We run bus depots where fitters check tread depth and look for nails by hand, at night and often in the rain. We want a tyre inspection robot: a self-driving vehicle with a jointed arm that brings a measuring probe to the tread of a parked bus.

1. Quantity: 50 a year.
2. Body size, without the arm but with everything else that sticks out: at most 700 mm wide, 900 mm long and 1,150 mm high. Total mass at most 155 kg.
3. It drives at 1 m/s, turns on the spot between buses, and takes our 1:12 ramps, wet or dry.
4. The arm reaches at least 800 mm from its shoulder to the last wrist joint. It carries 5 kg at a tool face to ISO 9409-1-50-4-M6, since we will fit other tools later. The robot must not tip.
5. The probe measures groove depth over at least 200 mm of tread width in one pass and finds nails. It has to work in a 120 mm gap between tread and wheel arch.
6. One charge lasts 8 hours. Our bays have 48 V, 20 A charging posts in the floor: two sprung contacts 64 mm apart, which meet anything from 35 to 50 mm above the floor.
7. It finds its way in the open yard and in the hall, and stops for people and vehicles.
8. It has a stop button within easy reach. The arm must not drop when power goes, and nothing may restart until someone resets it.
9. Our fitters have hand tools and a lift. They must be able to change the battery, a wheel drive or a joint's electronics themselves.
10. Build cost should be about 30,000 euros each. All tooling together should stay under 40,000 euros.

The designer's answer:

**What bay and tyre ask**

Two load cases settle most sizes: the arm stretched level with 5 kg at its end, and the vehicle astride the foot of a 1:12 ramp. With the whole robot estimated at 138 kg, the ramp asks 138 × 9.81 / 12 = 113 N of pull. The 155 kg limit also counts. A base plate in steel instead of aluminium, at the same 10 mm, would add about 17 kg and leave nothing in hand.

**Tower beside the arm**

Battery and electronics could lie under the arm. But even on its side the battery is 150 mm high, and on the base plate it would lift an arm of some 24 kg by at least 120 mm. I put them in a tower beside the arm instead. The 28 kg battery then sits 174 mm off centre and gives 28 × 9.81 × 0.174 = 48 N m against an arm reaching the other way. The price is that the shoulder's housing can meet the tower, so the base joint is limited to ±98°. That suffices for tyres on one side.

Arm and tower stand on one aluminium plate. A welded steel tube frame and a folded steel tray hang below it.

**Two driven wheels that follow the floor**

Four driven wheels would scrub when turning on the spot and need twice the drives. Two wheels on the middle axle, 498 mm apart, turn cleanly, with casters at the corners and under the nose.

A rigid axle would lose the floor at the ramp's foot. With casters 306 mm behind and 337 mm ahead, the axle must drop 337/12 × 306/643 = 13 mm. Each wheel therefore rides on a sprung trailing arm that gives 19 mm down and 13 mm up.

Each wheel pulls 56 N on the ramp, or 56 × 0.085 = 4.8 N m, against 28 N m rated. Grip is the tighter limit. The lighter wheel presses with an estimated 145 N when dropped, which gives 101 N at a grip of 0.7. Stiffer springs would unload the casters that steady the arm.

**Six joints from two modules**

The links are 408 and 376 mm, and the wrist adds 102.5, so the reach is 886 mm. One module size for all joints would be simplest. But the large module's bought parts weigh 1.67 kg more than the small one's, and three of them at the wrist add 1.67 × 9.81 × (0.784 + 0.784 + 0.886) = 40 N m. The shoulder already holds an estimated 123 N m of its 140. So there are three large and three small modules, which also means 150 of each size a year.

Each has a frameless motor, a strain wave gear with a crossed roller output bearing, a brake and two encoders. At about 75% efficiency the large motor gives 1.6 × 121 × 0.75 = 145 N m. The small one gives 0.22 × 101 × 0.7 = 15.5 N m.

- Base: about 10 N m from the 1:12 slope, of 140.
- Shoulder: 123 of 140, with probe and 5 kg.
- Elbow: about 58 of 140.
- First wrist: about 8 of 14 with 5 kg alone, and an estimated 13.4 with the probe also fitted.
- Second wrist: about 10 of 14 with both.
- Flange: almost nothing while the load is centred.

The upper arm tube sees 123,000 / 18,400 = 7 N/mm² at its row of screw holes. Tripled at a hole's edge that is about 20, far below the 95 or so that 6061-T6 bears in fatigue.

Housings and elbow are sand cast in A356 on one core each, then machined at the seats. Tubes, flanges and shafts are turned. Every link plugs into the next and is held by eight radial screws.

**A flat probe that does its own scanning**

Sweeping a fixed sensor with the arm would put the errors of six joints into each groove. A laser sensor on a small lead-screw slide travels 233 mm instead. The moving parts weigh under 0.1 kg, so even upright they need about 1 N of the 12 N available.

The head is 54 mm thick. With screw heads, and 40 mm from its face to the tread at the sensor's 50 mm distance, it takes 96 mm of the gap. The nail detector's coil lies beside the slide. Housing and bed are nylon and phenolic laminate, because metal there would carry eddy currents.

**Covers without moulds**

The tooling limit decides the covers. Five injection moulds for pieces of half a metre and more would far exceed 40,000 euros. The five large covers are vacuum formed in 3 mm ASA, with draft, and routed. Shapes that a form can't release, such as nose, lidar recess and skirt rims, are sintered nylon. Flat pieces are laser-cut.

**Power, stopping and leads**

A 48 V, 60 Ah pack holds 2,880 Wh, or 360 W on average over 8 hours. Two copper contacts lie in the belly, 64 mm apart and 40 mm over the floor. The posts rise to 50 mm and the steel tray hangs at 45, so on their way to the contacts both would touch it, short 48 V and could burn someone. A sintered nylon guard in two halves, 4 mm thick, is therefore bonded under the tray. Its rim slopes up to 52 mm and presses the posts down, and the contacts stand 1 mm out of it. The arm can draw (3 × 500 + 3 × 70 + 36) / 48 = 36 A, behind a 40 A fuse.

The stop button brakes arm and wheels at once and cuts their power 1 s later, when the brakes close. These hold 1.5 × 121 = 182 N m in the large joints and 0.3 × 101 = 30 in the small ones. Lidar and ultrasonic sensors stop arm and wheels too, and only the reset button clears a stop. Two satellite antennas serve the yard, lidar and camera the hall.

Power and data run through the hollow joints. The probe's two 6.2 mm cables can't pass the wrist's 7 mm tube, so they run outside, with loops at shoulder, elbow and wrist.

**Building and mending it**

Joint modules are built on the bench, then joined from the foot outward. The chassis is built under the plate, the deck cover is lowered over the posts, and shelves, tower covers, nose, arm and probe follow.

Wheel units, casters and tray unscrew from below with the covers on. A joint's board lies behind a cap with three screws and the output's encoder ring, which must be set again afterwards. The battery comes out sideways once the nose with its bar, and then the tower's two outer covers, are off, the upper one first.

**Check against the brief**

1. 50 a year: met; no process needs more.
2. Size: met. Width is about 610 mm over a swung nose caster and the coiled spare cable, length 814, height 1,016. Mass: met by estimate, 138 kg.
3. Speed: met, 12.6 rad/s × 0.085 m = 1.07 m/s. Turning on the spot: met where the gap between buses exceeds the 2 × 0.49 = 0.98 m that the body sweeps, with the arm kept inside that circle. Dry ramp: to be tested. Wet ramp: missed if grip falls to 0.4, since the light wheel then holds only 58 N, with rolling drag on top of the 56 N. Before release that wheel needs a stronger spring, worked out from the drag and from the grip measured on a wet ramp; it takes load off the casters, so tipping must be worked out with it.
4. Reach: met, 886 mm. Payload: to be tested. With the probe left on, the first wrist has almost nothing in hand, so a heavy tool should replace the probe. Tipping: to be tested.
5. Scan width: met, 233 mm; wider treads need a second position. Gap: met, 96 mm. Nails: to be tested.
6. Charging contacts: spacing and height met, and the tray is covered. Driving over the posts: missed, since the swing arms hang at 39 mm; when the robot turns above the posts, both can touch one arm, short 48 V and burn someone. The arms' forks hang at 46 mm, the casters' still lower, and the wheels' aluminium hubs and caps at 26 and 29. Before release all these need insulation that still lets arms, casters and wheels move; driving over the posts is then to be tested. The model doesn't yet have this insulation, nor the stronger spring from point 3. Eight hours: to be tested.
7. Navigation, obstacle stops and rain sealing: to be tested. Stopping for people isn't shown: neither lidar nor ultrasonic sensors are specified as safety devices. Before release, scanners with the performance level d of ISO 3691-4 must take over that task.
8. Stop button: in easy reach only on the tower's outer side, 936 mm up. The arm's side needs a second one, which isn't in the model yet. Stop, hold and reset: provided; to be tested. The brakes hold less than the gears' peak torque, so a hard blow can slip them.
9. Service: met with hand tools, but the battery is slow to reach, and a new joint board calls for a new encoder zero. The 28 kg battery needs two people or the lift.
10. Not costed, so neither limit is shown; build and tooling, with the castings' patterns and core boxes, need quotes. Shared modules, formed covers, printed pieces and laser-cut plates serve both.

The outside cables can snag. This stays open until their loops get a sprung guide, which is still to be designed. The wrist loop is 730 mm long, where its joints need an estimated 590.

design.py (build123d, millimetres) builds the pieces and their assembly, and ends with product, the parts list, where each made piece names the folder of its shop programs. Its other words: bodies: what moves as one, the first standing still; joins: how the copies of a body hold; joints: a tree, each at 0 in the pose drawn; stops: copies that meet at the end of a range; couples: gears, screws, belts and cables; rolls: how it runs on the floor; springs: their two ends; cables: drawn only; order: each copy with the way it comes from, and how far; show: about six seconds of the product at work; along: threaded on before the wire is fixed; yearly: how many are made in a year; spec: the ratings, loads, sizes and flows of such a product; drives: what moves each axis; tools: tool points with their payload. Part 1 of 5:

FILE: design.py
"""Tire inspection robot: a differential chassis with a cabinet tower, a six-axis arm and a tread probe.

z is up, x runs along the wheel axle toward the tower, the nose points to -y.
"""
import math
from collections import defaultdict
from functools import cache
from typing import NamedTuple

from build123d import *


# ---------------------------------------------------------------- covers
HALF_WIDTH, HALF_LENGTH = 278, 365
CORNER_X, CORNER_Y, CORNER_R = 209, 292, 12  # the ends of the four corner chamfers
WALL = 3
DRAFT = 1.5  # on the formed covers
LEAN = math.tan(math.radians(DRAFT))
OVERRUN = 14  # a formed body runs this far past its trim line
GAP = 0.5  # between covers
SKIRT_Z, RIM_Z, RIM_INSET, RIM_LIP = 50, 65, 11, 5
DECK_CREST, DECK_END, DECK_CROWN_R, DECK_EDGE_R = 202, 154, 500, 8
SCOOP_Z, SCOOP_X, SCOOP_Y = 170, 97, 190  # the dish round the arm's foot: floor and half axes
DECK_SCREWS = [(x, side * 330) for x in (-185, 75) for side in (-1, 1)]
DECK_SPOT_Z, DECK_SPOT_D = 157, 14
ARCH_R = 103
SEAM_X, SPLIT_Z, TOWER_FOOT_Z = 176, 626, 150
BELLY_X, FLANK, TOWER_END_X, TOWER_END_R = 45, (66, 277), 137, 40  # the tower's arm side: its middle, its ends, and where the end face starts
BELLY_R = ((FLANK[0] - BELLY_X) ** 2 + FLANK[1] ** 2) / (2 * (FLANK[0] - BELLY_X))
SHOULDER_Z, SHOULDER_R, SHOULDER_EDGE_R = 857, 1500, 7
HEAD_Z, HEAD_R, HEAD_EDGE_R, HEAD_Y, HEAD_CORNER = 1016, 950, 10, 200, (230, 152)
FLANK_R, HEAD_CORNER_R, FACE_LEAN = 30, 15, 2  # the corners of the arm's side, and the degrees by which it leans back above the split
RECESS_Y, RECESS_Z, RECESS_LIP, RECESS_R = -238, (510, 596), 5, 11
WINDOW_Y, WINDOW_Z, WINDOW_LAP = 168, 920, 7  # half its width, the height of its ends' centres, the pane's lap behind the cover
WINDOW_R, WINDOW_ARCHES = 58, (700, 420)  # the radii of its ends, and of its upper and lower edge
LAMPS = [(y, z) for y in (6, 66) for z in (916, 950)]
LAMP_SIZE, LAMP_DEPTH, CAMERA_AT, LENS_D = (38, 24), 30, (-105, 912), 22
DOOR_Y, DOOR_Z, DOOR_R, DOOR_FRAME_T = 166, (646, 806), 10, 6
DOOR_LAP, DOOR_REBATE = 20, 13  # how far the frame, and its land for the door, reach into the opening
DOOR_SCREWS = [(y, z) for y in (-90, 90) for z in (DOOR_Z[0] + 7, DOOR_Z[1] - 7)] + [(side * (DOOR_Y - 7), sum(DOOR_Z) / 2) for side in (-1, 1)]
BUTTON_Y, BUTTON_Z, BUTTON_TRAY, BUTTON_SINK = -66, 892, (100, 140), 12
BUTTON_ROWS, BUTTON_HOLE, CONTROL_BACK = (936, 899, 868, 837), 22.3, 30
BEACON_Z, BEACON_SIZE = 709, (70, 88)
LAMP_STUD, BEACON_STUDS, MARKER_STUDS = (4, 8), [(0, -30), (0, 30)], [(-40, 0), (40, 0)]  # the studs behind beacon and marker lamps: thread, length; where
PORT_Y, PORT_Z, PORT_SIZE, PORT_ROWS, PORT_HOLE, PORT_BACK = -238, 395, (42, 215), (70, 15, -35, -75), 16.2, 16
LUG_ALONG, LUG_HEIGHT = 14, 16  # the cover screws stand this far along the chamfer
LUG_ROWS = {"deck": (79,), "grey": (188, 425, 612), "white": (642, 796), "head": (861, 978)}
SCREW_RECESS = (15, 9, 1)  # the ovals in which their heads lie: length, height, depth
POST_ROWS = {"grey": (243, 599), "white": (651, 772)}
SONAR_X, SONAR_Z, MARKER_Z, MARKER_SIZE = 114, 104, 132, (112, 28)
SONAR_D, SONAR_HOLE, SONAR_BACK = 20, 20.5, 15  # an M20 x 1 barrel
NOSE_Y, NOSE_TOP, NOSE_BROW, NOSE_SIDE_Y, NOSE_FRONT_X, NOSE_ARCH_Z = 447, 152, 92, 372, 215, 60
NOSE_SONAR, NOSE_LEADS = (122, 72), (119, 14)  # the way of the sonars' leads: height, diameter
NOSE_SLOPE = math.degrees(math.atan2(NOSE_TOP - NOSE_BROW, NOSE_Y - HALF_LENGTH))
HATCH_SIZE, HATCH_FROM, HATCH_SCREW_X = (190, 72), 7, 87
NOSE_CASTER_AT, NOSE_CASTER_TURN = (256, -354), 90
NOSE_BAR, NOSE_BAR_Y, NOSE_BAR_Z = (456, 20, 15), -377, 90  # the steel bar that carries nose and corner casters: its straight length, width, height
NOSE_SCREWS = (-200, -110, 110, 200)
NOSE_SPACER = (20, 20)  # between bar and cleat, through the deck's wall, and between bar and caster: diameter, length
NOSE_BOLT_Z, NOSE_BAR_TOP = NOSE_BAR_Z + NOSE_BAR[2] / 2, NOSE_BAR_Z + NOSE_BAR[2]

# ---------------------------------------------------------------- chassis
WHEEL_R, WHEEL_X, TYRE_WIDTH, HUB_D, HUB_CAP_D, HUB_CAP_CIRCLE = 85, 224, 50, 118, 112, 80
PANEL_Z, PANEL_T, PANEL_Y, PANEL_LEFT, PANEL_RIGHT = 138, 10, 346, -262, 274
PANEL_TOP = PANEL_Z + PANEL_T
TUBE = (40, 20, 3)  # frame tube
FRAME_Z = PANEL_Z - TUBE[1]
CRUSH_SLEEVES = {6: 10, 12: 18}  # by thread: the sleeves that keep screws from crushing the tube
RAIL_X, RAIL_SCREWS, CROSS_HALF = 110, (-220, -75, 75, 220), 200
CASTER_X, CASTER_Y = 175, 280
TRAY_Z, TRAY_T, TRAY_X, TRAY_Y = 45, 3, 83, 330
TRAY_WINDOW, TRAY_WINDOW_AT = (72, 40, 10), (196, 84)  # the cable ways in its walls
# The pivots lie far ahead of the axle and low, so that traction shifts a wheel's load by only 0.32 of itself: at a grip of 0.7 the wheels
# skid, in a stop from reverse too, before a caster lifts.
SWING_X, SWING_T, SWING_REACH, PIVOT_Z = 204, 12, 185, 60  # the arm's inner face, its thickness; its pivot
SWING_RANGE = (-6, 4)  # the wheel drops 19 and rises 13 between the casters; the foot of a 1:12 ramp takes 13 and its crest 12
BUFFER, BUFFER_Y = (20, 8, 9), (-240, -50)  # rubber stops at the two ends of that range: diameter, height, stud; where
RELEASE_Y, RELEASE_HOLE, WHEEL_NOTCH = -132, 14, 84  # the brakes' hand release and its way through the arm; half the notch in the base panel
PIN_D, PIN_HEAD, BUSH, BOSS = 12, (16, 2.5), (16, 16, 20, 2), (28, 43)  # bush: outside, length, flange; boss: outside, length
FORK_SIZE, FORK_ROOF, FORK_SCREWS = (65, 60, PANEL_Z - PIVOT_Z + 14), 16, [(x, side * 22) for x in (-2, 16) for side in (-1, 1)]
SPRING_Y, SPRING_LENGTH, SPRING_D = 112, 70, 38
WHEEL_SPRINGS = {"right": ("Wheel spring", 3, 10, 140), "left": ("Light wheel spring", 2.5, 10, 155)}  # wire, coils, free length
SEAT_T, SEAT_SPIGOT = 3, 6  # the springs' seats
SWING_MID, FORK_X, FORK_SLOT = SWING_X + SWING_T / 2, SWING_X + BOSS[1] / 2, BOSS[1] + 2 * BUSH[3] + 0.4
SPRING_SEAT = PANEL_Z - SEAT_T - SPRING_LENGTH
GEAR_PILOT, GEAR_CIRCLE, AXLE_D, AXLE_END, KEY = 50, 70, 14, 249, (5, 20)  # 60 mm planetary gear flange, key DIN 6885
CONTACT_Y, CONTACT_X, CONTACT_SIZE, CONTACT_BLOCK = -275, 32, (30, 60, 8), (152, 90, 10)  # charging contacts
TRAY_GUARD = (4, 52)  # under the tray: thickness, and how high its rim ends; the charging posts rise to 50
CREEPAGE, TERMINAL, LUG = 8, (8, 12, 5), (10, 1, 20)  # from the contacts to the tray; their posts: flats, height, stud; ring lug: width, thickness, reach
CLEAT_SIZE, CLEAT_SCREWS = (40, 30, 50), (-13, 13)  # the blocks under the base panel that carry the nose's bar
CLEAT_AT = (150, NOSE_BAR_Y + NOSE_BAR[1] / 2 + NOSE_SPACER[1] + CLEAT_SIZE[1] / 2)

# ---------------------------------------------------------------- tower frame
POST, POST_TOP, TOP_T = 20, 806, 5
INNER_POST, OUTER_POST = (82, 215), (HALF_WIDTH - WALL - POST / 2, 185)
SHELF_T, SHELF_Y, SHELF_FLANGE, SHELF_SCREW = 3, 232, 26, 17
SHELF_X = (INNER_POST[0] + POST / 2, OUTER_POST[0] - POST / 2)
SHELF_TOPS = (218, RECESS_Z[0] - RECESS_LIP)
BACK_Z, BACK_SCREWS = (562, 785), (577, 765)  # the upright mounting plate
BATTERY, BATTERY_X, BATTERY_SCREWS = (150, 320, 258), 174, (55, 168)
LIDAR_AT, LIDAR_SCREW, LIDAR_HOLE = (178, -290), 20, 12
ANTENNA_AT, ANTENNA_Z, ANTENNA_D, MAST_D, AERIAL_X = (178, 280), 878, 150, 22, 200
MAST_THREAD = (15.875, 25.4 / 11, 16)  # 5/8-11 UNC survey thread, and its length
CAMERA_X, CAMERA_T, CAMERA_LEADS, CAMERA_HOLE = 88, 3, (-60, 870), 20
RECESS_SOCKETS = [(222, 540), (244, 540)]
RISER_AT, RISER_D = (150, 208), 36  # the cable ways through base panel, shelves and top plate
FAN_AT, FAN_SIZE, FAN_PITCH = (205, 140), 60, 50
INLET_AT, INLET_Z = (130, -277), RECESS_Z[1] + RECESS_LIP - GAP  # the second fan, on the ceiling of the lidar's recess
FILTER = (64, 7, 2.5)  # under that ceiling: width, height, base
WELL_X, WELL_RIM, WELL_FOOT, WELL_SCREWS = WHEEL_X - 2, 9, 4, [(246, end * 96) for end in (-1, 1)]  # the right wheel's well: its back, rim and feet
FLOOR_SEAL = (255, 10, 2)  # foam over the base panel's cut corners: where it starts, thickness, squeeze
THIN_NUT = (7, 2)  # M4: across flats, height
SEAM_SEAL, MAST_SEAL, AERIAL_HOLE, SEAL_T = (12, 2, 0.4), (24.6, 822, 835), 10, 3  # the T seal's flange and its squeeze; sleeve round a mast; an SMA plug passes


# ---------------------------------------------------------------- arm
class Size(NamedTuple):
    """One size of joint module. z runs along its axis toward the output, x along its branch."""
    name: str
    r: float  # barrel
    front: float
    band: float
    cap_end: float
    slant: tuple  # the cap's seat: z on the axis, and angle
    branch: tuple  # radius, length
    socket_d: float
    screw: float  # thread of the three rings of screws
    lengths: tuple  # of the gear, output and radial screws
    bore: tuple  # cast diameters in the barrel and in its screw ring, and the ring's width
    window: tuple  # cable window into the branch: diameter, z
    gear_d: float  # strain wave set: outside
    gear_screws: tuple  # circle and count of its fixed and of its output screws
    gear_z: tuple  # shoulder, motor flange, adapter, flexspline flange, output bearing, circular spline
    spline: tuple  # diameters: circular spline, flexspline, roller circle
    motor: tuple  # diameters: casing, stator, air gap, rotor bore
    motor_z: tuple  # casing's back, its floor, stack from, stack to
    bearing: tuple  # number, bore, outside, width, inner ring
    retainer: float  # screw circle of the front bearing's retainer
    seal: tuple  # outside, width
    nose_seal: tuple  # between the shaft's nose and the output flange: bore, outside, width
    tube: tuple  # centre tube: outside, bore; shaft bore
    tube_bearing: tuple  # number, bore, outside, width, inner ring
    brake: tuple  # outside, length, screw circle, screw length
    rings: tuple  # encoder rings: motor, output
    board: tuple  # outside, spacer circle, spacers' length
    cap_screws: tuple  # circle, thread, and the diameters of the hollow dowel and of the pillar round each
    circlip: tuple  # DIN 471, ahead of the wave generator: groove's diameter and width, thickness, across its lugs
    core: float  # diameter of the two 48 V cores that feed it
    lead: float  # diameter of its motor lead
    ratio: int
    rating: tuple  # N m that motor and gear bear without a break, peak N m, degrees a second

    @property
    def seam(self):
        return self.front + self.band

    @property
    def head(self):
        """How far the windings stand out from the stack."""
        return self.screw

    @property
    def board_z(self):
        return self.motor_z[0] - self.board[2]

    @property
    def heads(self):
        """How far from the axis the motor's and the output's ring are read."""
        return self.rings[0] / 2 - 2, self.rings[1] / 2 - 2.5

    @property
    def bearing_z(self):
        """Where the rear and the front shaft bearing start."""
        return self.motor_z[0] + 2 * WAVE_SPRING[1], self.gear_z[1] - 6

    @property
    def shaft_z(self):
        """Rear end, start and end of the wave generator."""
        return self.motor_z[0] - self.brake[1] - 6, self.gear_z[4] - 5, self.gear_z[5] - 1

    @property
    def circlip_z(self):
        """Where its groove starts."""
        return self.shaft_z[2] - 2.3 * self.circlip[1]

    @property
    def flange_z(self):
        """The output flange's back, clear of the gear screws' heads."""
        return self.gear_z[4] + self.screw + 1.5

    @property
    def tip(self):
        """The shaft's front end, inside the nose seal."""
        return self.gear_z[5] + self.nose_seal[2]

    @property
    def tube_z(self):
        """Rear end, the two steps, front end."""
        return self.board_z - BOARD_T - 8, self.shaft_z[0] + self.tube_bearing[3] + 1, self.tip + 0.5, self.seam + SPIGOT


# The ratings are the gears' permissible average torques, which holding a load calls on; the motors give 145 and 15.5 N m through the gears.
LARGE = Size("Large", r=58, front=63, band=8.5, cap_end=-83, slant=(-46, 14.5), branch=(57, 69), socket_d=98, screw=4, lengths=(45, 25, 14),
             bore=(106, 92, 18), window=(44, -14), gear_d=110, gear_screws=((102, 12), (77, 16)), gear_z=(26, 31, 35, 38, 62, 72), spline=(85, 63, 90),
             motor=(88, 76, 46, 30), motor_z=(-24, -14, -8, 18), bearing=(6805, 25, 37, 7, 28.8), retainer=48, seal=(32, 4), nose_seal=(22, 28, 4), tube=(16, 13, 19),
             tube_bearing=(6702, 15, 21, 4, 17), brake=(56, 20, 54, 25), rings=(40, 34), board=(90, 78, 30), cap_screws=(103, 3, 7, 10), circlip=(22.9, 1.3, 1.2, 31.7),
             core=3.4, lead=5, ratio=121, rating=(140, 200, 150))
SMALL = Size("Small", r=38, front=46, band=4, cap_end=-63, slant=(-32, 12.5), branch=(37, 52.5), socket_d=64, screw=3, lengths=(30, 20, 10),
             bore=(68, 58, 13), window=(28, -9), gear_d=70, gear_screws=((64, 8), (44, 8)), gear_z=(17.5, 21.5, 24.5, 27, 41.5, 48.5), spline=(50, 36, 56),
             motor=(56, 50, 30, 20), motor_z=(-18, -9, -5, 8), bearing=(6803, 17, 26, 5, 19.9), retainer=39, seal=(23, 3), nose_seal=(14, 20, 3), tube=(10, 7, 12),
             tube_bearing=(679, 9, 14, 4.5, 10.6), brake=(35, 15, 33, 20), rings=(26, 24), board=(60, 48, 25), cap_screws=(68, 2.5, 5, 7), circlip=(15.2, 1.1, 1, 22.6),
             core=1.8, lead=3, ratio=101, rating=(14, 34, 180))
SPIGOT, SOCKET, RADIAL_AT, RADIALS, WEB = 11, 11.5, 5.5, 8, 6  # every link plugs into the next and is held by radial screws
FIT, SLIP, BOND = 0.04, 0.08, 0.06  # off a spigot's diameter; off a flange that slides down the gear seat; the glue line of a bonded seat
TRUE = 0.02  # the play of the seats that centre gear and encoders
# The rigid wave generator may run 0.02 off the gear's axis. It is pressed on, and so is the front bearing; the adapter's pilot in the flexspline
# has one SNUG of play, and the two at the rear bearing act with a lever of 0.8: 0.026 on the diameter, 0.013 off the axis.
SNUG, GEAR_RECESS = 0.01, (2, 1)  # the flexspline's recess: its depth, and the pilot's
WAVE_SPRING = (0.3, 1.5, 2.5)  # behind the rear shaft bearing: strip, fitted height, width
RETAINER_T, RETAINER_LAP, RETAINER_RIM = 2, 1, 4  # the ring behind the front shaft bearing: thickness, lap over the outer ring, rim round its screws
CAN_D, TERMINALS = 2, (31, 11)  # the twisted pair; the large board's terminals
BUS_DROP, BUS_PEG = (15, 2.3), -4.9  # at a board's level socket: the cores' reach and height; its peg
MOTOR_PEG = (82, 127.5)  # of the large board's motor socket: circle, angle
CAP_DISC = (9, 1.2)  # the rim round the disc in a cap's end: width, depth
CAP_SCREW, CAP_DOWEL, RIB_FLANK = 30, 3.5, 35  # the screws' length; how deep the dowels stand in the housing's ribs; the ribs' flanks
BAND_SEAT, BAND_STRETCH, BAND_LIP = 2.5, 0.6, (2.2, 0.5)  # the sealing ring: depth of its seat, grip on it; its lip's height and bend
STOCK = 3.5  # on the castings' machined faces at the parting
BOARD_T, CAP_WALL, CAP_EDGE_R, STUD, FLAT = 1.6, 2.5, 6, 5, 0.7
GASKET_T, GASKET_GAP = 3, 2  # foam, free and squeezed
RING_WIDTHS, READ_HEAD, RING_SCREW_ANGLE = (4.5, 4), 3.5, 210  # the rings' set screws face the low side of the cap's seat
SPACER_ANGLES, BRAKE_ANGLES, LEAD_ANGLE, BUS_ANGLE = (60, 180, 300), (90, 270), 120, 240
ARM_X, FOOT_Z, SHOULDER_HEIGHT = -40, 177, 98.5
FOOT_D, FOOT_T, FOOT_CIRCLE, PEDESTAL_CIRCLE, PEDESTAL_BORE, FOOT_BORE = 168, 12, 154, 100, 60, 80
UPPER_ARM, FOREARM, ELBOW_OFFSET, ELBOW_LENGTH = 408, 376, 121.5, 68
UPPER_TUBE, FORE_TUBE = (84, 76), (72, 55)  # outside, bore
COLLAR_LENGTH, COLLAR_GRIP, COLLAR_SCREW = 32, 24, 10
FLANGE_Z = 94
TOOL_FLOOR = FLANGE_Z - 6  # of the recess in its face
TOOL_FACE, TOOL_CIRCLE, TOOL_PILOT, TOOL_DOWEL = 63, 50, 31.5, 6  # ISO 9409-1-50-4-M6
FLANGE_BORE, SEALING_CAP = 20, (4, 1.2)  # the tool flange's bore, and the cap that shuts the arm there: width, wall
POSE = dict(base=2, shoulder=19, elbow=-66, wrist_1=48, wrist_2=-8, flange=0)
JOINT_RANGE = 175  # of the joint modules; the controller keeps the arm's links out of tower and deck
BASE_RANGE = 98  # the base drive's limit in this robot: 3 degrees further the shoulder's housing meets the tower, however the arm stands

# ---------------------------------------------------------------- probe: z along it from the tool face, x toward the tread
ADAPTER_LENGTH, ADAPTER_CONE, ADAPTER_GRIP = 50, (57, 45), 40
NECK, NECK_WALL, NECK_END, TONGUE = 45, 3, 195, 50
NECK_SCREWS = (ADAPTER_LENGTH + 8, ADAPTER_LENGTH + 27, NECK_END - TONGUE + 11)  # two rows in the adapter, one in the housing
NECK_KEYING = 6  # the screws on the tread's side stand this much further out, so that the probe fits one way only
PROBE_X, PROBE_Y, PROBE_END, PROBE_BACK, PROBE_R = 27, 55, 495, 8, 6
PROBE_GASKET_T, PROBE_GASKET_GAP = 2, 1.3  # foam under the end cap, free and squeezed
PROBE_MOUTH = PROBE_END - WALL - PROBE_GASKET_GAP
BED_T, BED_Y, BED_Z, BULKHEAD_T = 6, 49, (NECK_END + PROBE_BACK, 485), 4
BED_X = WALL + BED_T - PROBE_X  # its working face
BED_SCREWS = [(y, z) for y in (-35, 30) for z in (228, 468)]
GUIDE, GUIDE_Z, GUIDE_HOLES, SLIDER = (9, 6.5), (212, 484), range(228, 484, 20), (20, 10, 29)  # MGN9 rail and block
GUIDE_SCREWS = GUIDE_HOLES[::6]
SLIDER_SCREWS = [(-7.5, -5), (7.5, 5)]
CARRIAGE_AT, CARRIAGE_ENDS, SCAN_LEAD, SENSOR, SENSOR_Y, SENSOR_SCREWS = 300, (-25, 27), 12, (25, 20, 44), 16, (-15, -3)
SCAN_RANGE = (BED_Z[0] + BULKHEAD_T - CARRIAGE_ENDS[0] - CARRIAGE_AT, PROBE_END - WALL - CARRIAGE_ENDS[1] - CARRIAGE_AT)  # the arm shifts the probe for a wider tread
BEAM_Y, SLOT_WIDTH, SLOT_Z = SENSOR_Y + SENSOR[1] / 2, 14, (217, 479)
STEPPER, STEPPER_SCREWS = 28, [(-11.5, -11.5), (11.5, 11.5)]  # NEMA 11
BRACKET_FOOT, BRACKET_SCREWS = 4, [(side * 17, BED_Z[0] + 9) for side in (-1, 1)]
# The detector's pick-up winding is a figure of eight, so rail, lead screw, board and the tire's belts, which lie alike under both its halves, cancel.
# It searches in two passes of its own, 40 apart along the probe and 10 over the tread, with the carriage parked on the crossing and the scan motor off.
# A 3 x 30 nail then answers 12 times as strongly as the lead screw; the motor's steady echo is nulled on the board.
COIL_X, COIL_Y, COIL_SECTION, COIL_STANDS, COIL_CROSSING = PROBE_X - WALL - 5.5, (-49, -13), 5, (239, 457), sum(SLOT_Z) / 2
DETECTOR_BOARD, DETECTOR_AT, DETECTOR_SCREW, DETECTOR_LIFT, DETECTOR_PLUG = (90, 32), (-33, COIL_CROSSING), 40, 4, (32, 7)
M12_HOLE, M12_NUT, M12_THREAD, M12_BACK = 12.4, (15, 3), 24, 6  # M12 x 1 panel socket, IEC 61076-2-101: its nut across flats, and thick; its lengths
PLUG_SEAT, PLUG_LENGTH = M12_THREAD - 8, 40
PLUG_Y, PROBE_CABLE, TIE_T, TIE_WIDTH = 42, 6.2, 1.2, 5

PITCH = {2: 0.4, 2.5: 0.45, 3: 0.5, 4: 0.7, 5: 0.8, 6: 1, 8: 1.25, 10: 1.5, 12: 1.75}
CORE = {2: 1.6, 2.5: 2.05, 3: 2.5, 4: 3.3, 5: 4.2, 6: 5, 8: 6.8, 10: 8.5, 12: 10.2}
CLEAR = {2: 2.4, 2.5: 2.9, 3: 3.4, 4: 4.5, 5: 5.5, 6: 6.6, 8: 9, 10: 11, 12: 13}
CLINCH = {4: (5.4, 7.9, 2), 5: (6.4, 8.7, 2), 12: (17, 20.6, 8.5)}  # self-clinching nuts: hole, body, its height
UP, DOWN = (0, 0, 1), (0, 0, -1)
X, Y, Z = Vector(1, 0, 0), Vector(0, 1, 0), Vector(0, 0, 1)


# ================================================================ features
class Bore(NamedTuple):
    """A drilled hole, with its thread, countersink or counterbore."""
    at: tuple
    along: tuple
    d: float
    depth: float
    tap: float = 0
    thread: float = 0
    sink: float = 0
    ream: bool = False
    counterbore: tuple = ()


def tapped(at, along, m, thread, through=False):
    return Bore(tuple(at), tuple(along), CORE[m], thread if through else thread + 3 * PITCH[m], m, thread)


def clearance(at, along, m, depth, sunk=False, counterbore=()):
    return Bore(tuple(at), tuple(along), CLEAR[m], depth, sink=2.24 * m + 0.1 if sunk else 0, counterbore=counterbore)


def clinched(at, along, m, t):
    """The hole for a clinch nut, which sits on the far face of the sheet."""
    return Bore(tuple(at), tuple(along), CLINCH[m][0], t)


def drill(bores):
    """Cuts the holes from the piece that is being built."""
    cutters = []
    for b in bores:
        r = b.d / 2
        if b.tap:
            mouth = [(b.tap / 2, -1), (b.tap / 2, b.thread)] + [(r, b.thread)] * (b.thread < b.depth)
        elif b.sink:
            mouth = [(b.sink / 2 + 1, -1), (r, b.sink / 2 - r)]
        elif b.counterbore:
            mouth = [(b.counterbore[0] / 2, -1), (b.counterbore[0] / 2, b.counterbore[1]), (r, b.counterbore[1])]
        else:
            mouth = [(r, -1)]
        wall = mouth + [(r, b.depth)] * (mouth[-1][1] < b.depth)
        section = Face(Wire.make_polygon([(u, 0, v) for u, v in [(0, -1), *wall, (0, b.depth)]]))
        cutters.append(Plane(b.at, z_dir=b.along).location * Solid.revolve(section, 360, Axis.Z))
    add(cutters, mode=Mode.SUBTRACT)


def outline(points, plane=Plane.XY):
    """A sketch through corners (u, v) or (u, v, radius)."""
    if sum(a[0] * b[1] - a[1] * b[0] for a, b in zip(points, [*points[1:], points[0]])) < 0:
        points = points[::-1]
    with BuildSketch() as sketch:
        Polygon(*[p[:2] for p in points], align=None)
        for u, v, radius in (p for p in points if len(p) > 2):
            fillet(sketch.vertices().sort_by_distance((u, v))[0], radius)
    return plane * sketch.sketch


def slab(u0, u1, v0, v1, r=0, plane=Plane.XY):
    """A rectangular sketch, with round corners if r is given."""
    return outline([(u, v, r) if r else (u, v) for u, v in ((u0, v0), (u1, v0), (u1, v1), (u0, v1))], plane)


def mirrored(half):
    """Corners on one side of the u axis, and their images on the other."""
    return [*half, *[(p[0], -p[1], *p[2:]) for p in half[::-1]]]


def grown(sketch, by):
    with BuildSketch() as result:
        add(sketch)
        if by:
            offset(amount=by, kind=Kind.INTERSECTION)
    return result.sketch


def rise(sketch, z0, z1, plane=Plane.XY, mode=Mode.ADD):
    """Extrudes a sketch from z0 to z1 along the normal of the plane."""
    extrude(plane.offset(z0) * sketch, amount=z1 - z0, dir=plane.z_dir, mode=mode)


def block(x0, x1, y0, y1, z0, z1, r=0, mode=Mode.ADD):
    rise(slab(x0, x1, y0, y1, r), z0, z1, mode=mode)


def rod(d, z0, z1, at=(0, 0), plane=Plane.XY, mode=Mode.ADD):
    add(Solid.make_cylinder(d / 2, z1 - z0, Plane(plane.from_local_coords((*at, z0)), plane.x_dir, plane.z_dir)), mode=mode)


def turn(profile, mode=Mode.ADD):
    """Revolves corners (r, z) about z."""
    revolve(outline(profile, Plane.XZ), Axis.Z, mode=mode)


def sleeve(bore, d, z0, z1):
    return [(bore / 2, z0), (d / 2, z0), (d / 2, z1), (bore / 2, z1)]


def stepped(outside, inside=((0,),), lead_in=0.5):
    """The section of a turned piece from its steps (d, z from, z to), outside and inside, with a lead-in on every square edge."""
    out = [(s[0] / 2, z) for s in outside for z in s[1:]]
    ends = (out[0][1], out[-1][1])
    corners = out + [(s[0] / 2, z) for s in inside for z in s[1:] or ends][::-1]
    profile = []
    for a, b, c in zip([corners[-1], *corners], corners, [*corners[1:], corners[0]]):
        before, after = Vector(b) - Vector(a), Vector(c) - Vector(b)
        if b[0] and before.normalized().cross(after.normalized()).Z > 0.9:
            size = min(lead_in, before.length * 0.4, after.length * 0.4)
            profile += [tuple(Vector(b) - before.normalized() * size)[:2], tuple(Vector(b) + after.normalized() * size)[:2]]
        else:
            profile.append(b)
    return profile


def polar(d, angles, z=0.0):
    return [(d / 2 * math.cos(math.radians(a)), d / 2 * math.sin(math.radians(a)), z) for a in angles]


def around(count, first=0.0):
    return [first + 360 * k / count for k in range(count)]


def spokes(d, z, frame=Plane.XY):
    """Radial screws on a diameter: the mouth of each and its way in."""
    ways = [Vector(p) for p in polar(2, around(RADIALS, 180 / RADIALS))]
    return [(tuple(frame.from_local_coords(w * d / 2 + Vector(0, 0, z))), tuple(frame.origin - frame.from_local_coords(w))) for w in ways]


class Folded(NamedTuple):
    """Bent sheet: its middle line in x and z, with the bends along y, and the leg that stays flat on the brake."""
    line: list
    t: float
    base: int = 0

    @property
    def radius(self):
        return self.t if self.t < 3 else 1.25 * self.t

    def section(self):
        points, sides = [Vector(p) for p in self.line], ([], [])
        ways = [(b - a).normalized() for a, b in zip(points, points[1:])]
        for p, before, after in zip(points, [ways[0], *ways], [*ways, ways[-1]]):
            left = Vector(-before.Y - after.Y, before.X + after.X) / (1 + before.dot(after)) * self.t / 2
            bend = before.cross(after).Z
            for side, sign in zip(sides, (1, -1)):
                radius = (self.radius + self.t * (bend * sign < 0),) if abs(bend) > 0.01 else ()
                side.append((*tuple(p + left * sign)[:2], *radius))
        return outline(sides[0] + sides[1][::-1])


def fold(sheet, y0, y1):
    rise(sheet.section(), -y1, -y0, Plane.XZ)


# ================================================================ covers
def belly_x(y):
    """The tower's outer surface on the arm's side."""
    return BELLY_X + BELLY_R - math.sqrt(BELLY_R ** 2 - y ** 2)


def end_corner(side, half, x):
    """On an end face of the tower's outer (1) or inner (-1) half; these lean in from the seam."""
    return x, half - side * (x - SEAM_X) * LEAN


def tower_plan(side, head=False):
    """The plan of the tower's outer (1) or inner (-1) half, or of the head's outer half."""
    end = lambda x: end_corner(side, HEAD_Y if head else HALF_LENGTH, x)
    start = end(SEAM_X - side * OVERRUN)
    if side > 0:
        x, y = HEAD_CORNER if head else (CORNER_X, CORNER_Y)
        return outline(mirrored([start, (*end(x), CORNER_R), (HALF_WIDTH, y, CORNER_R)]))
    corners, (x, y) = [(*end(TOWER_END_X), TOWER_END_R), (*FLANK, FLANK_R)], FLANK
    with BuildSketch() as plan:
        with BuildLine():
            Polyline(*[(u, -v) for u, v, *_ in corners[::-1]], (start[0], -start[1]), start, *[c[:2] for c in corners])
            ThreePointArc((x, y), (BELLY_X, 0), (x, -y))
        make_face()
        for u, v, radius in mirrored(corners):
            fillet(plan.vertices().sort_by_distance((u, v))[0], radius)
    return plan.sketch


FACE = Pos(BELLY_X, 0, SPLIT_Z) * Rot(0, FACE_LEAN, 0) * Pos(-BELLY_X, 0, -SPLIT_Z)  # tips the arm's side back about the split


def leaning_walls(inset, head, z0, z1):
    """Starts a storey of the inner white cover: its ends run on to x = 0, and the leaning arm side cuts them."""
    end = lambda x: end_corner(-1, HEAD_Y if head else HALF_LENGTH, x)
    x, y = end(TOWER_END_X)
    corners = [end(0)] if head else [(x, y, TOWER_END_R), (0, y - x * (y - FLANK[1]) / (x - FLANK[0]))]
    with BuildPart() as walls:
        rise(grown(outline(mirrored([end(SEAM_X + OVERRUN), *corners])), -inset), z0, z1)
        rod(2 * (BELLY_R - inset), z0 - 100, z1 + 100, (BELLY_X + BELLY_R, 0), Plane(FACE), Mode.INTERSECT)
        fillet(walls.faces().sort_by(Axis.X)[0].edges().sort_by(Axis.Z)[1:3], (HEAD_CORNER_R if head else FLANK_R) - inset)
    return walls.part


def tower_storey(side, inset, head, leaning=False):
    """The tower up to its shoulders, or its head: an arched top that falls away from the seam."""
    z0, top, arch, edge = (SPLIT_Z + 80, HEAD_Z, HEAD_R, HEAD_EDGE_R) if head else (SKIRT_Z - 10 - inset, SHOULDER_Z, SHOULDER_R, SHOULDER_EDGE_R)
    axis = Vector(1, 0, -side * LEAN).normalized()
    with BuildPart() as storey:
        if leaning:
            add(leaning_walls(inset, head, z0, top + 20))
        else:
            rise(grown(tower_plan(side, head), -inset), z0, top + 20)
        rod(2 * (arch - inset), -300, 300, plane=Plane((SEAM_X, 0, top - arch), (0, 1, 0), axis), mode=Mode.INTERSECT)
        roof = storey.faces().sort_by(Axis.Z)[-1]
        fillet([e for e in roof.edges() if side * (e.center().X - SEAM_X) > 1 + inset - OVERRUN], edge - inset)
    return storey.part


@cache
def tower_body(side, inset=0, leaning=False):
    """One half of the tower as a solid: its outside, or with inset the face on the forming tool. The inner grey cover's is upright, and needs no head."""
    with BuildPart() as body:
        add(tower_storey(side, inset, False, leaning))
        if side > 0 or leaning:
            add(tower_storey(side, inset, True, leaning))
    return body.part


def tower_skin(side, z0, z1, leaning=False):
    """Starts a formed tower cover: the wall on one side of the seam, between two heights."""
    add(tower_body(side, 0, leaning))
    add(tower_body(side, WALL, leaning), mode=Mode.SUBTRACT)
    block(*sorted((SEAM_X + side * GAP / 2, SEAM_X + side * 200)), -400, 400, z0, z1, mode=Mode.INTERSECT)


def chamfer_plane(end, z, head=False, along=LUG_ALONG):
    """On the outer chamfer at the front (-1) or rear (1) end; its normal points outward."""
    (x, y), half = (HEAD_CORNER, HEAD_Y) if head else ((CORNER_X, CORNER_Y), HALF_LENGTH)
    a, b = Vector(x, end * (half - (x - SEAM_X) * LEAN), z), Vector(HALF_WIDTH, end * y, z)
    way = (b - a).normalized()
    return Plane(a + way * along, way * -end, Vector(-way.Y * end, way.X * end, 0))


def belly_plane(y, z):
    """On the tower's arm side; its normal points outward."""
    out = Vector(belly_x(y) - BELLY_X - BELLY_R, y, 0).normalized()
    return Plane((belly_x(y), y, z), (out.Y, -out.X, 0), out)


def end_plane(end, x, z):
    """On the deck's front (-1) or rear (1) face; its normal points outward."""
    return Plane((x, end * (HALF_LENGTH - (z - RIM_Z) * LEAN), z), (-end, 0, 0), (0, end, LEAN))


def into(plane, d, depth=WALL + 2):
    return Bore(tuple(plane.origin), tuple(-plane.z_dir), d, depth)


def stud_planes(plane, studs):
    return [plane.shift_origin(plane.from_local_coords(p)) for p in studs]


def lamp_holes(plane, d, studs):
    """For a lamp's lead and its studs."""
    return [into(plane, d)] + [into(p, CLEAR[LAMP_STUD[0]]) for p in stud_planes(plane, studs)]


BEACON_PLANE = chamfer_plane(-1, BEACON_Z, along=54)
PORT_PLANE = belly_plane(PORT_Y, PORT_Z)
PORT_SCREWS = (PORT_SIZE[1] / 2 - 7, 7 - PORT_SIZE[1] / 2)


def cover_screws(*rows):
    return [chamfer_plane(end, z, row == "head") for row in rows for z in LUG_ROWS[row] for end in (-1, 1)]


def screw_recess():
    return slab(-SCREW_RECESS[0] / 2, SCREW_RECESS[0] / 2, -SCREW_RECESS[1] / 2, SCREW_RECESS[1] / 2, SCREW_RECESS[1] / 2 - 0.5)


def post_screws(row):
    return [Plane((HALF_WIDTH, end * OUTER_POST[1], z), z_dir=(1, 0, 0)) for z in POST_ROWS[row] for end in (-1, 1)]


# Openings, as sketches in y and z
def arch_opening():
    with BuildSketch() as arch:
        with Locations((0, WHEEL_R - 50)):
            SlotCenterToCenter(100, 2 * ARCH_R, rotation=90)
    return arch.sketch


def recess_opening(inset=0.0):
    return slab(-420, RECESS_Y + RECESS_LIP - inset, RECESS_Z[0] - RECESS_LIP + inset, RECESS_Z[1] + RECESS_LIP - inset, RECESS_R - inset)


def door_opening():
    return slab(-DOOR_Y, DOOR_Y, *DOOR_Z, DOOR_R)


def button_opening():
    (w, h), y, z = BUTTON_TRAY, BUTTON_Y, BUTTON_Z
    return slab(y - w / 2, y + w / 2, z - h / 2, z + h / 2, 12)


def window_opening():
    """Goggles: two round ends, and an arch above and below that runs smoothly into both."""
    end, arches = Vector(WINDOW_Y - WINDOW_R, WINDOW_Z), []
    for radius, reach in zip(WINDOW_ARCHES, (-WINDOW_R, WINDOW_R)):
        centre = Vector(0, WINDOW_Z - math.sqrt((radius + reach) ** 2 - end.X ** 2))
        y, z, _ = centre + (end - centre).normalized() * radius
        arches.append([(-y, z), (0, centre.Y + radius), (y, z)])
    with BuildSketch() as goggles:
        with BuildLine():
            for arch in arches:
                ThreePointArc(*arch)
            for k, side in ((0, -1), (2, 1)):
                ThreePointArc(arches[0][k], (side * WINDOW_Y, WINDOW_Z), arches[1][k])
        make_face()
    return goggles.sketch


def mast_holes():
    return [Bore((ANTENNA_AT[0], end * ANTENNA_AT[1], SHOULDER_Z - 15), DOWN, MAST_D + 2, 30) for end in (-1, 1)]


def aerial_planes():
    """On the shoulders, where the antennas' leads go in; their normals point outward."""
    y = ANTENNA_AT[1]
    up = math.sqrt(SHOULDER_R ** 2 - y ** 2)
    return [Plane((AERIAL_X, end * y, SHOULDER_Z - SHOULDER_R + up - (AERIAL_X - SEAM_X) * LEAN), z_dir=(LEAN * up, end * y, up)) for end in (-1, 1)]


def outer_grey_holes():
    return [into(p, CLEAR[4]) for p in cover_screws("deck", "grey")] + [into(p, CLEAR[5]) for p in post_screws("grey")]


def make_outer_grey_cover():
    with BuildPart() as cover:
        tower_skin(1, RIM_Z, SPLIT_Z)
        for opening in (arch_opening(), recess_opening()):
            rise(opening, 0, 300, Plane.YZ, Mode.SUBTRACT)
        for plane in cover_screws("deck", "grey"):
            rise(screw_recess(), -SCREW_RECESS[2], 1, plane, Mode.SUBTRACT)
        drill(outer_grey_holes())
    return cover.part


def inner_grey_holes():
    ports = [into(PORT_PLANE.shift_origin(PORT_PLANE.origin + Vector(0, 0, z)), 24) for z in PORT_ROWS]
    return ports + [into(PORT_PLANE.shift_origin(PORT_PLANE.origin + Vector(0, 0, z)), CLEAR[3]) for z in PORT_SCREWS]


def make_inner_grey_cover():
    with BuildPart() as cover:
        tower_skin(-1, TOWER_FOOT_Z, SPLIT_Z)
        rise(recess_opening(), 0, 300, Plane.YZ, Mode.SUBTRACT)
        drill(inner_grey_holes())
    return cover.part


def outer_white_holes():
    aerials = [into(p, AERIAL_HOLE) for p in aerial_planes()]
    screws = [into(p, CLEAR[4]) for p in cover_screws("white", "head")] + [into(p, CLEAR[5]) for p in post_screws("white")]
    return screws + lamp_holes(BEACON_PLANE, 12, BEACON_STUDS) + aerials


def make_outer_white_cover():
    with BuildPart() as cover:
        tower_skin(1, SPLIT_Z + GAP, HEAD_Z + 10)
        for opening in (door_opening(), button_opening()):
            rise(opening, HALF_WIDTH - 10, 300, Plane.YZ, Mode.SUBTRACT)
        for plane in cover_screws("white", "head"):
            rise(screw_recess(), -SCREW_RECESS[2], 1, plane, Mode.SUBTRACT)
        drill(outer_white_holes() + mast_holes())
    return cover.part


def make_inner_white_cover():
    with BuildPart() as cover:
        tower_skin(-1, SPLIT_Z + GAP, HEAD_Z + 10, leaning=True)
        rise(window_opening(), 0, CAMERA_X, Plane.YZ, Mode.SUBTRACT)
        drill(mast_holes())
    return cover.part


def seam_seal(y0, y1, z0=SPLIT_Z + GAP, z1=HEAD_Z + 10):
    """A length of T section about x = 0: its web fills the covers' upright seam, and its flange, notched at the lugs, presses on both from inside."""
    (width, t, squeeze), seam = SEAM_SEAL, Plane.YZ.offset(SEAM_X)
    outside, inside, flange = (seam.to_local_coords(section(tower_body(1, inset), seam).face()) for inset in (0, WALL - squeeze, WALL + t))
    with BuildPart() as seal:
        rise(inside, -width / 2, width / 2, Plane.YZ)
        for z in LUG_ROWS["grey"] + LUG_ROWS["white"] + LUG_ROWS["head"]:
            block(-width, width, -400, 400, z - LUG_HEIGHT / 2 - 1, z + LUG_HEIGHT / 2 + 1, mode=Mode.SUBTRACT)
        rise(flange, -width, width, Plane.YZ, Mode.SUBTRACT)
        rise(outside - inside, -GAP / 2, GAP / 2, Plane.YZ)
        block(-width, width, y0, y1, z0, z1, mode=Mode.INTERSECT)
    return seal.part


def make_roof_seal():
    half = ANTENNA_AT[1] - MAST_SEAL[0] / 2
    return seam_seal(-half, half)


def make_end_seal():
    return seam_seal(ANTENNA_AT[1] + MAST_SEAL[0] / 2, 400)


def make_grey_seal(end):
    """At the rear (1) up to the split, at the front (-1) up to the lidar's recess."""
    return seam_seal(*sorted((0, end * 400)), PANEL_TOP + FLOOR_SEAL[1], SPLIT_Z if end > 0 else RECESS_Z[0] - RECESS_LIP)


def make_split_seal(side):
    """The same section, bonded along a grey cover's top edge: its flange stands up behind the white cover. Notched at posts and upright seals."""
    (width, t, squeeze), plan = SEAM_SEAL, tower_plan(side)
    low, high = (SPLIT_Z + (GAP + k * width) / 2 for k in (-1, 1))
    with BuildPart() as seal:
        rise(grown(plan, squeeze - WALL) - grown(plan, -WALL - t), low, high)
        for x, y, half in [(SEAM_X, end * HALF_LENGTH, width / 2) for end in (-1, 1)] + [(OUTER_POST[0], end * OUTER_POST[1], POST / 2 + 0.5) for end in (-1, 1)]:
            block(x - half, x + half, y - half - 0.5, y + half + 0.5, low, high, mode=Mode.SUBTRACT)
        rise(plan - grown(plan, squeeze - WALL), SPLIT_Z, SPLIT_Z + GAP)
        block(*sorted((SEAM_X + side * width / 2, SEAM_X + side * 200)), -400, 400, low, high, mode=Mode.INTERSECT)
    return seal.part


def make_floor_seal():
    """Foam on the base panel at one end of the tower; it presses on both grey covers."""
    start, t, squeeze = FLOOR_SEAL
    with BuildPart() as seal:
        for side in (-1, 1):
            with BuildSketch() as half:
                add(grown(tower_plan(side), squeeze - WALL))
                add(slab(*sorted((SEAM_X, SEAM_X + side * 200)), start, 400), mode=Mode.INTERSECT)
            rise(half.sketch, 0, t)
        rod(CLINCH[12][1] + 1, 0, t, (CASTER_X, CASTER_Y), mode=Mode.SUBTRACT)
    return seal.part


def well_section(r0, r1):
    """In y and z: a band about the wheel's axle, above the base panel."""
    with BuildSketch() as band:
        with Locations((0, WHEEL_R)):
            Circle(r1)
            if r0:
                Circle(r0, mode=Mode.SUBTRACT)
        add(slab(-200, 200, PANEL_TOP, 300), mode=Mode.INTERSECT)
    return band.sketch


def make_wheel_well():
    """Shuts the right wheel off from the tower."""
    face, (x, y) = HALF_WIDTH - WALL - GASKET_GAP, WELL_SCREWS[1]
    with BuildPart() as well:
        rise(well_section(0, ARCH_R + WALL), WELL_X - WALL, face, Plane.YZ)
        rise(well_section(0, ARCH_R + WELL_RIM), face - WALL, face, Plane.YZ)
        block(WELL_X - 8, face, -y - 7, y + 7, PANEL_TOP, PANEL_TOP + WELL_FOOT, 2)
        rise(well_section(0, ARCH_R), WELL_X, face, Plane.YZ, Mode.SUBTRACT)
        drill([clearance((*p, PANEL_TOP + WELL_FOOT), DOWN, 4, WELL_FOOT) for p in WELL_SCREWS])
    return well.part


def make_well_seal():
    """Foam on the well's rim, behind the cover's arch."""
    with BuildPart() as seal:
        rise(well_section(ARCH_R + 1, ARCH_R + WELL_RIM), 0, GASKET_T)
    return seal.part


def deck_plan():
    quarter = [(HALF_WIDTH, CORNER_Y, CORNER_R), (CORNER_X, HALF_LENGTH, CORNER_R)]
    return outline(mirrored(quarter + [(-x, y, r) for x, y, r in quarter[::-1]]))


def oval(a, b, x, z):
    with BuildSketch(Plane((x, 0, z))) as sketch:
        Ellipse(a, b)
    return sketch.sketch


@cache
def deck_body(inset=0):
    """The deck as a solid: a hump over the wheel, and a dish in which the arm stands."""
    fall = (DECK_CREST - DECK_END) / HALF_LENGTH
    crest, widen = DECK_CREST - inset * math.hypot(1, fall), inset * math.tan(math.pi / 8)
    with BuildPart() as body:
        extrude(Plane.XY.offset(RIM_Z - OVERRUN) * grown(deck_plan(), OVERRUN * LEAN - inset), amount=170, taper=DRAFT)
        rise(outline([(-400, 0), (400, 0), (400, crest - 400 * fall), (0, crest, DECK_CROWN_R - inset), (-400, crest - 400 * fall)]), -300, 300, Plane.YZ, Mode.INTERSECT)
        tops = [f for f in body.faces() if f.normal_at().Z > 0.9]
        fillet([e for f in tops for e in f.edges() if sum(e in g.edges() for g in tops) == 1], DECK_EDGE_R - inset)
        loft([oval(SCOOP_X + widen + k, SCOOP_Y + 0.57 * widen + 2 * k, ARM_X, SCOOP_Z - inset + k) for k in (0, 40)], ruled=True, mode=Mode.SUBTRACT)
        for x, y in DECK_SCREWS:
            add(Solid.make_cone(DECK_SPOT_D / 2 + widen, DECK_SPOT_D / 2 + widen + 8, 8, Plane((x, y, DECK_SPOT_Z - inset))), mode=Mode.SUBTRACT)
    return body.part


def rear_planes(z):
    return [end_plane(1, side * SONAR_X, z) for side in (-1, 1)]


def deck_holes():
    screws = [clearance((x, y, DECK_SPOT_Z), DOWN, 4, WALL + 1) for x, y in DECK_SCREWS]
    rear = [into(p, SONAR_HOLE) for p in rear_planes(SONAR_Z)] + [hole for p in rear_planes(MARKER_Z) for hole in lamp_holes(p, 10, MARKER_STUDS)]
    front = [into(end_plane(-1, side * CLEAT_AT[0], NOSE_BOLT_Z), NOSE_SPACER[0] + 2) for side in (-1, 1)] + [into(end_plane(-1, 0, NOSE_LEADS[0]), NOSE_LEADS[1])]
    return screws + rear + front


def tower_footprint():
    return grown(tower_plan(-1), 1)


def make_deck_cover():
    with BuildPart() as cover:
        add(deck_body())
        add(deck_body(WALL), mode=Mode.SUBTRACT)
        block(-300, SEAM_X - GAP / 2, -400, 400, RIM_Z, 220, mode=Mode.INTERSECT)
        rise(tower_footprint(), TOWER_FOOT_Z - GAP, 220, mode=Mode.SUBTRACT)
        rod(FOOT_D + 4, PANEL_TOP, 220, (ARM_X, 0), mode=Mode.SUBTRACT)
        rise(arch_opening(), -300, 12 - HALF_WIDTH, Plane.YZ, Mode.SUBTRACT)
        drill(deck_holes())
    return cover.part


def skirt_rim(x0, x1):
    """The undercut chamfer below the formed covers, ahead of the wheel arches and between two x."""
    ring = lambda inset, z: Plane.XY.offset(z) * grown(deck_plan(), -inset)
    lip, seat = WALL + 1.2, RIM_Z - 0.12  # less the glue line
    with BuildPart() as rim:
        loft([ring(RIM_INSET, SKIRT_Z), ring(0, seat)], ruled=True)
        extrude(ring(lip, seat), amount=RIM_LIP)
        extrude(ring(lip + WALL, RIM_Z - 4), amount=20, mode=Mode.SUBTRACT)
        inner = lambda inset, z: outline(mirrored([(s * x, y) for s in (1, -1) for x, y in
                                                   [(HALF_WIDTH - inset, CORNER_Y - 0.4 * inset), (CORNER_X - 0.4 * inset, HALF_LENGTH - inset)][::s]]), Plane.XY.offset(z))
        loft([inner(RIM_INSET + 4, SKIRT_Z - 1), inner(lip + WALL + 1, RIM_Z - 3.5)], ruled=True, mode=Mode.SUBTRACT)
        block(x0, x1, -400, -ARCH_R, 0, 100, mode=Mode.INTERSECT)
    return rim.part


def make_skirt_rim():
    return skirt_rim(GAP / 2 - SEAM_X, SEAM_X - GAP / 2)


def make_corner_rim(side):
    """At the front on the left (-1) or right (1); turned round, it serves at the rear on the other side."""
    return skirt_rim(*sorted((side * (SEAM_X + GAP / 2), side * 300)))

def make_cover_lug(kind):
    """Bonded inside an inner cover's edge, it laps the seam and takes a screw of the outer cover; at the rear end, about z = 0."""
    head = kind == "head"
    screw = chamfer_plane(1, 0, head)
    half = (HEAD_Y if head else HALF_LENGTH) - WALL
    pad = [tuple(screw.from_local_coords((u, 0, w)))[:2] for u, w in ((6, -WALL), (-9, -WALL), (-9, -WALL - 13))]
    face = lambda x: half - 0.1 - (SEAM_X - x) * LEAN
    with BuildPart() as lug:
        if kind == "deck":
            wall = half - 0.1 - (LUG_ROWS["deck"][0] + LUG_HEIGHT / 2 - RIM_Z) * LEAN
            root = [(SEAM_X - 28, wall - 6), (SEAM_X - 28, wall), (SEAM_X, wall)]
        else:
            root = [(SEAM_X - 18, half - 7), (SEAM_X - 18, face(SEAM_X - 18)), (SEAM_X, face(SEAM_X))]
        rise(outline([*root, (pad[0][0] - 12, half - 2), *pad]), -LUG_HEIGHT / 2, LUG_HEIGHT / 2)
        drill([into(screw.offset(-WALL), 3.1, 14)])
    return lug.part


def lidar_screws():
    return [(LIDAR_AT[0] + side * LIDAR_SCREW, LIDAR_AT[1] + side * LIDAR_SCREW) for side in (-1, 1)]


LIDAR_LEAD = (LIDAR_AT[0], LIDAR_AT[1] + 14)


def recess_socket_holes():
    return [Bore((x, RECESS_Y, z), (0, 1, 0), M12_HOLE, RECESS_LIP) for x, z in RECESS_SOCKETS]


def fan_screws(x, y):
    return [(x + k * FAN_PITCH / 2, y + k * FAN_PITCH / 2) for k in (-1, 1)]


def make_lidar_recess():
    """Floor, back and ceiling of the notch in the tower's front end."""
    with BuildPart() as liner:
        for side in (-1, 1):
            with BuildSketch() as half:
                add(tower_plan(side))
                add(slab(*sorted((SEAM_X, SEAM_X + side * 200)), -400, 0), mode=Mode.INTERSECT)
            rise(half.sketch, RECESS_Z[0] - RECESS_LIP, RECESS_Z[1] + RECESS_LIP)
        rise(recess_opening(GAP), 0, 300, Plane.YZ, Mode.INTERSECT)
        rise(recess_opening(RECESS_LIP), 0, 300, Plane.YZ, Mode.SUBTRACT)
        block(LIDAR_AT[0] - 30, LIDAR_AT[0] + 30, LIDAR_AT[1] - 30, LIDAR_AT[1] + 30, SHELF_TOPS[1], SHELF_TOPS[1] + 1)
        drill([clearance((x, y, RECESS_Z[0]), DOWN, 3, 6) for x, y in lidar_screws()] + [Bore((*LIDAR_LEAD, RECESS_Z[0]), DOWN, LIDAR_HOLE, 6)] + recess_socket_holes())
        with BuildSketch(Plane((*INLET_AT, INLET_Z))):  # the air's way in, sheltered from rain
            with GridLocations(8, 0, 6, 1):
                Rectangle(5, FAN_SIZE)
            Circle(FAN_SIZE / 2 - 3, mode=Mode.INTERSECT)
        extrude(amount=-RECESS_LIP, mode=Mode.SUBTRACT)
        drill([clearance((*p, INLET_Z), DOWN, 4, RECESS_LIP) for p in fan_screws(*INLET_AT)])
    return liner.part


PANE_R = BELLY_R - WALL - 0.1


def pane_sketch():
    """The camera window in y and z, with the openings of lamps and lens."""
    with BuildSketch() as pane:
        add(grown(window_opening(), WINDOW_LAP))
        with Locations(*LAMPS):
            RectangleRounded(LAMP_SIZE[0] + 2, LAMP_SIZE[1] + 2, 8, mode=Mode.SUBTRACT)
        with Locations(CAMERA_AT):
            Circle(LENS_D / 2 + 1, mode=Mode.SUBTRACT)
    return pane.sketch


def make_camera_window():
    with BuildPart() as pane:
        rod(2 * PANE_R, 800, 1000, (BELLY_X + BELLY_R, 0))
        rod(2 * (PANE_R - WALL), 800, 1000, (BELLY_X + BELLY_R, 0), mode=Mode.SUBTRACT)
        rise(pane_sketch(), 0, 100, Plane.YZ, Mode.INTERSECT)
    return pane.part


def make_lamp_seal():
    """Foam, bonded behind the window; it grips the four lamps."""
    (width, height), (ys, zs) = LAMP_SIZE, zip(*LAMPS)
    with BuildPart() as seal:
        block(min(ys) - width / 2 - 6, max(ys) + width / 2 + 6, min(zs) - height / 2 - 6, max(zs) + height / 2 + 6, 0, SEAL_T, 10)
        with BuildSketch():
            with Locations(*LAMPS):
                RectangleRounded(width - 1.5, height - 1.5, 6)
        extrude(amount=SEAL_T, mode=Mode.SUBTRACT)
    return seal.part


def make_lens_seal():
    return make_ring(LENS_D - 1, LENS_D + 14, 0, SEAL_T)


def make_service_door():
    """Flat, with y and z of the robot as its x and y."""
    with BuildPart() as door:
        rise(grown(door_opening(), -0.8), 0, WALL)
        block(-8, 8, DOOR_Z[0] - 5, DOOR_Z[0] + 6, 0, WALL, 3, Mode.SUBTRACT)  # finger notch
        drill([clearance((*p, WALL), DOWN, 3, WALL) for p in DOOR_SCREWS])
    return door.part


def door_frame_holes():
    return [Bore((*p, DOOR_FRAME_T), DOWN, 2.3, DOOR_FRAME_T) for p in DOOR_SCREWS]


def door_lap(inset):
    return slab(inset - DOOR_Y, DOOR_Y - inset, DOOR_Z[0] + inset, DOOR_Z[1] - inset, DOOR_LAP + 4 - inset)


def make_door_frame():
    """Bonded behind the opening; the door seats on its land, and squeezes the gasket in its rebate by a third."""
    with BuildPart() as frame:
        rise(slab(-DOOR_Y - 6, DOOR_Y + 6, DOOR_Z[0] - 8, DOOR_Z[1] + 6, 6), 0, DOOR_FRAME_T)
        rise(door_lap(DOOR_LAP), 0, DOOR_FRAME_T, mode=Mode.SUBTRACT)
        rise(door_lap(DOOR_REBATE), DOOR_FRAME_T - GASKET_GAP, DOOR_FRAME_T, mode=Mode.SUBTRACT)
        drill(door_frame_holes())
    return frame.part


def make_door_gasket():
    with BuildPart() as gasket:
        rise(door_lap(DOOR_REBATE + 1) - door_lap(DOOR_LAP - 1), 0, GASKET_T)
    return gasket.part


def make_button_tray():
    """The sunk panel of the controls; its rim, at z = 0, is bonded behind the opening."""
    depth = BUTTON_SINK - WALL
    with BuildPart() as tray:
        rise(grown(button_opening(), 7), -WALL, 0)
        rise(grown(button_opening(), WALL), -depth - WALL, 0)
        rise(button_opening(), -depth, 0, mode=Mode.SUBTRACT)
        drill([Bore((BUTTON_Y, z, -depth), DOWN, BUTTON_HOLE, WALL) for z in BUTTON_ROWS])
    return tray.part


def make_port_panel():
    with BuildPart() as panel:
        rise(slab(-PORT_SIZE[0] / 2, PORT_SIZE[0] / 2, -PORT_SIZE[1] / 2, PORT_SIZE[1] / 2, 6), 0, 2)
        drill([Bore((0, v, 2), DOWN, PORT_HOLE, 2) for v in PORT_ROWS] + [clearance((0, v, 2), DOWN, 3, 2) for v in PORT_SCREWS])
    return panel.part


HATCH_PLANE = Plane((0, -HALF_LENGTH, NOSE_TOP), (1, 0, 0), (0, -math.sin(math.radians(NOSE_SLOPE)), math.cos(math.radians(NOSE_SLOPE))))
HATCH_SCREWS = [(side * HATCH_SCREW_X, -HATCH_FROM - 24) for side in (-1, 1)]


def hatch_sketch():
    (w, h), top = HATCH_SIZE, -HATCH_FROM
    return outline([(w / 2, top, 3), (-w / 2, top, 3), (-w / 2, top - h + 24, 20), (26 - w / 2, top - h, 20), (w / 2 - 26, top - h, 20), (w / 2, top - h + 24, 20)])


def nose_body(inset):
    """The bumper: a low front, and three slopes up to the deck's end and its chamfers."""
    half = [(HALF_WIDTH, -CORNER_Y + 20), (HALF_WIDTH, -NOSE_SIDE_Y, 50), (NOSE_FRONT_X, -NOSE_Y, 50)]
    with BuildPart() as body:
        rise(grown(outline(half + [(-p[0], *p[1:]) for p in half[::-1]]), -inset), SKIRT_Z - inset, NOSE_TOP + 40)
        split(bisect_by=HATCH_PLANE.offset(-inset), keep=Keep.BOTTOM)
        for side in (-1, 1):
            a, b, c = Vector(side * HALF_WIDTH, -CORNER_Y, NOSE_TOP + 6), Vector(side * CORNER_X, -HALF_LENGTH, NOSE_TOP), Vector(side * NOSE_FRONT_X, -NOSE_Y, NOSE_BROW + 4)
            split(bisect_by=Plane(a, z_dir=(b - a).cross(c - a) * side).offset(-inset), keep=Keep.BOTTOM)
        slopes = [f for f in body.faces() if f.normal_at().Z > 0.3]
        fillet([e for f in slopes for e in f.edges() if sum(e in g.edges() for g in slopes) == 1 and e.center().Y < -CORNER_Y], 7 - inset)
        if not inset:
            chamfer([e for e in body.faces().sort_by(Axis.Z)[0].edges() if e.center().Y < -CORNER_Y], 1.5)
    return body.part


def nose_sonars():
    front = [Plane((side * NOSE_SONAR[0], -NOSE_Y, NOSE_SONAR[1]), z_dir=(0, -1, 0)) for side in (-1, 1)]
    way = Vector(NOSE_Y - NOSE_SIDE_Y, NOSE_FRONT_X - HALF_WIDTH, 0).normalized()
    mid = Vector(HALF_WIDTH + NOSE_FRONT_X, -NOSE_SIDE_Y - NOSE_Y, 0) / 2
    return front + [Plane((side * mid.X, mid.Y, NOSE_SONAR[1] + 11), z_dir=(side * way.X, way.Y, 0)) for side in (-1, 1)]


def make_nose():
    """A cover only: four bosses stand on the bar."""
    y = NOSE_BAR_Y
    with BuildPart() as inside:
        add(nose_body(WALL))
        rise(grown(deck_plan(), GAP + WALL), NOSE_BAR_TOP + 4, 200, mode=Mode.SUBTRACT)  # back wall
        for x in NOSE_SCREWS:
            block(x - 6, x + 6, y - 6, -HALF_LENGTH - 2, NOSE_BAR_TOP, 200, mode=Mode.SUBTRACT)
        rise(grown(hatch_sketch(), 2), -9, 0, HATCH_PLANE, Mode.SUBTRACT)  # the hatch's seat
    with BuildPart() as nose:
        add(nose_body(0))
        add(inside.part, mode=Mode.SUBTRACT)
        rise(grown(deck_plan(), GAP), 0, 220, mode=Mode.SUBTRACT)
        block(-300, 300, -CORNER_Y - 12, 0, 0, 220, mode=Mode.SUBTRACT)
        rise(hatch_sketch(), -WALL, 1, HATCH_PLANE, Mode.SUBTRACT)
        rise(slab(-HATCH_SCREW_X + 12, HATCH_SCREW_X - 12, -HATCH_FROM - HATCH_SIZE[1] + 8, -HATCH_FROM - 16, 8), -10, 0, HATCH_PLANE, Mode.SUBTRACT)
        sweep = NOSE_CASTER.trail + NOSE_CASTER.r + 6
        for side in (-1, 1):  # the arch through which a caster swivels
            bore_out([(0, 0), (sweep, 0), (sweep, NOSE_ARCH_Z, NOSE_CASTER.r), (0, NOSE_ARCH_Z)], Plane((side * NOSE_CASTER_AT[0], NOSE_CASTER_AT[1], 0)))
        drill([into(p, SONAR_HOLE) for p in nose_sonars()] + [into(end_plane(-1, 0, NOSE_LEADS[0]).offset(7), NOSE_LEADS[1], 8)])
        drill([Bore((x, y, NOSE_BAR_TOP), UP, 3.3, 12) for x in NOSE_SCREWS])
        drill([Bore(tuple(HATCH_PLANE.from_local_coords((*p, -WALL))), tuple(-HATCH_PLANE.z_dir), 2.3, 8) for p in HATCH_SCREWS])
    return nose.part
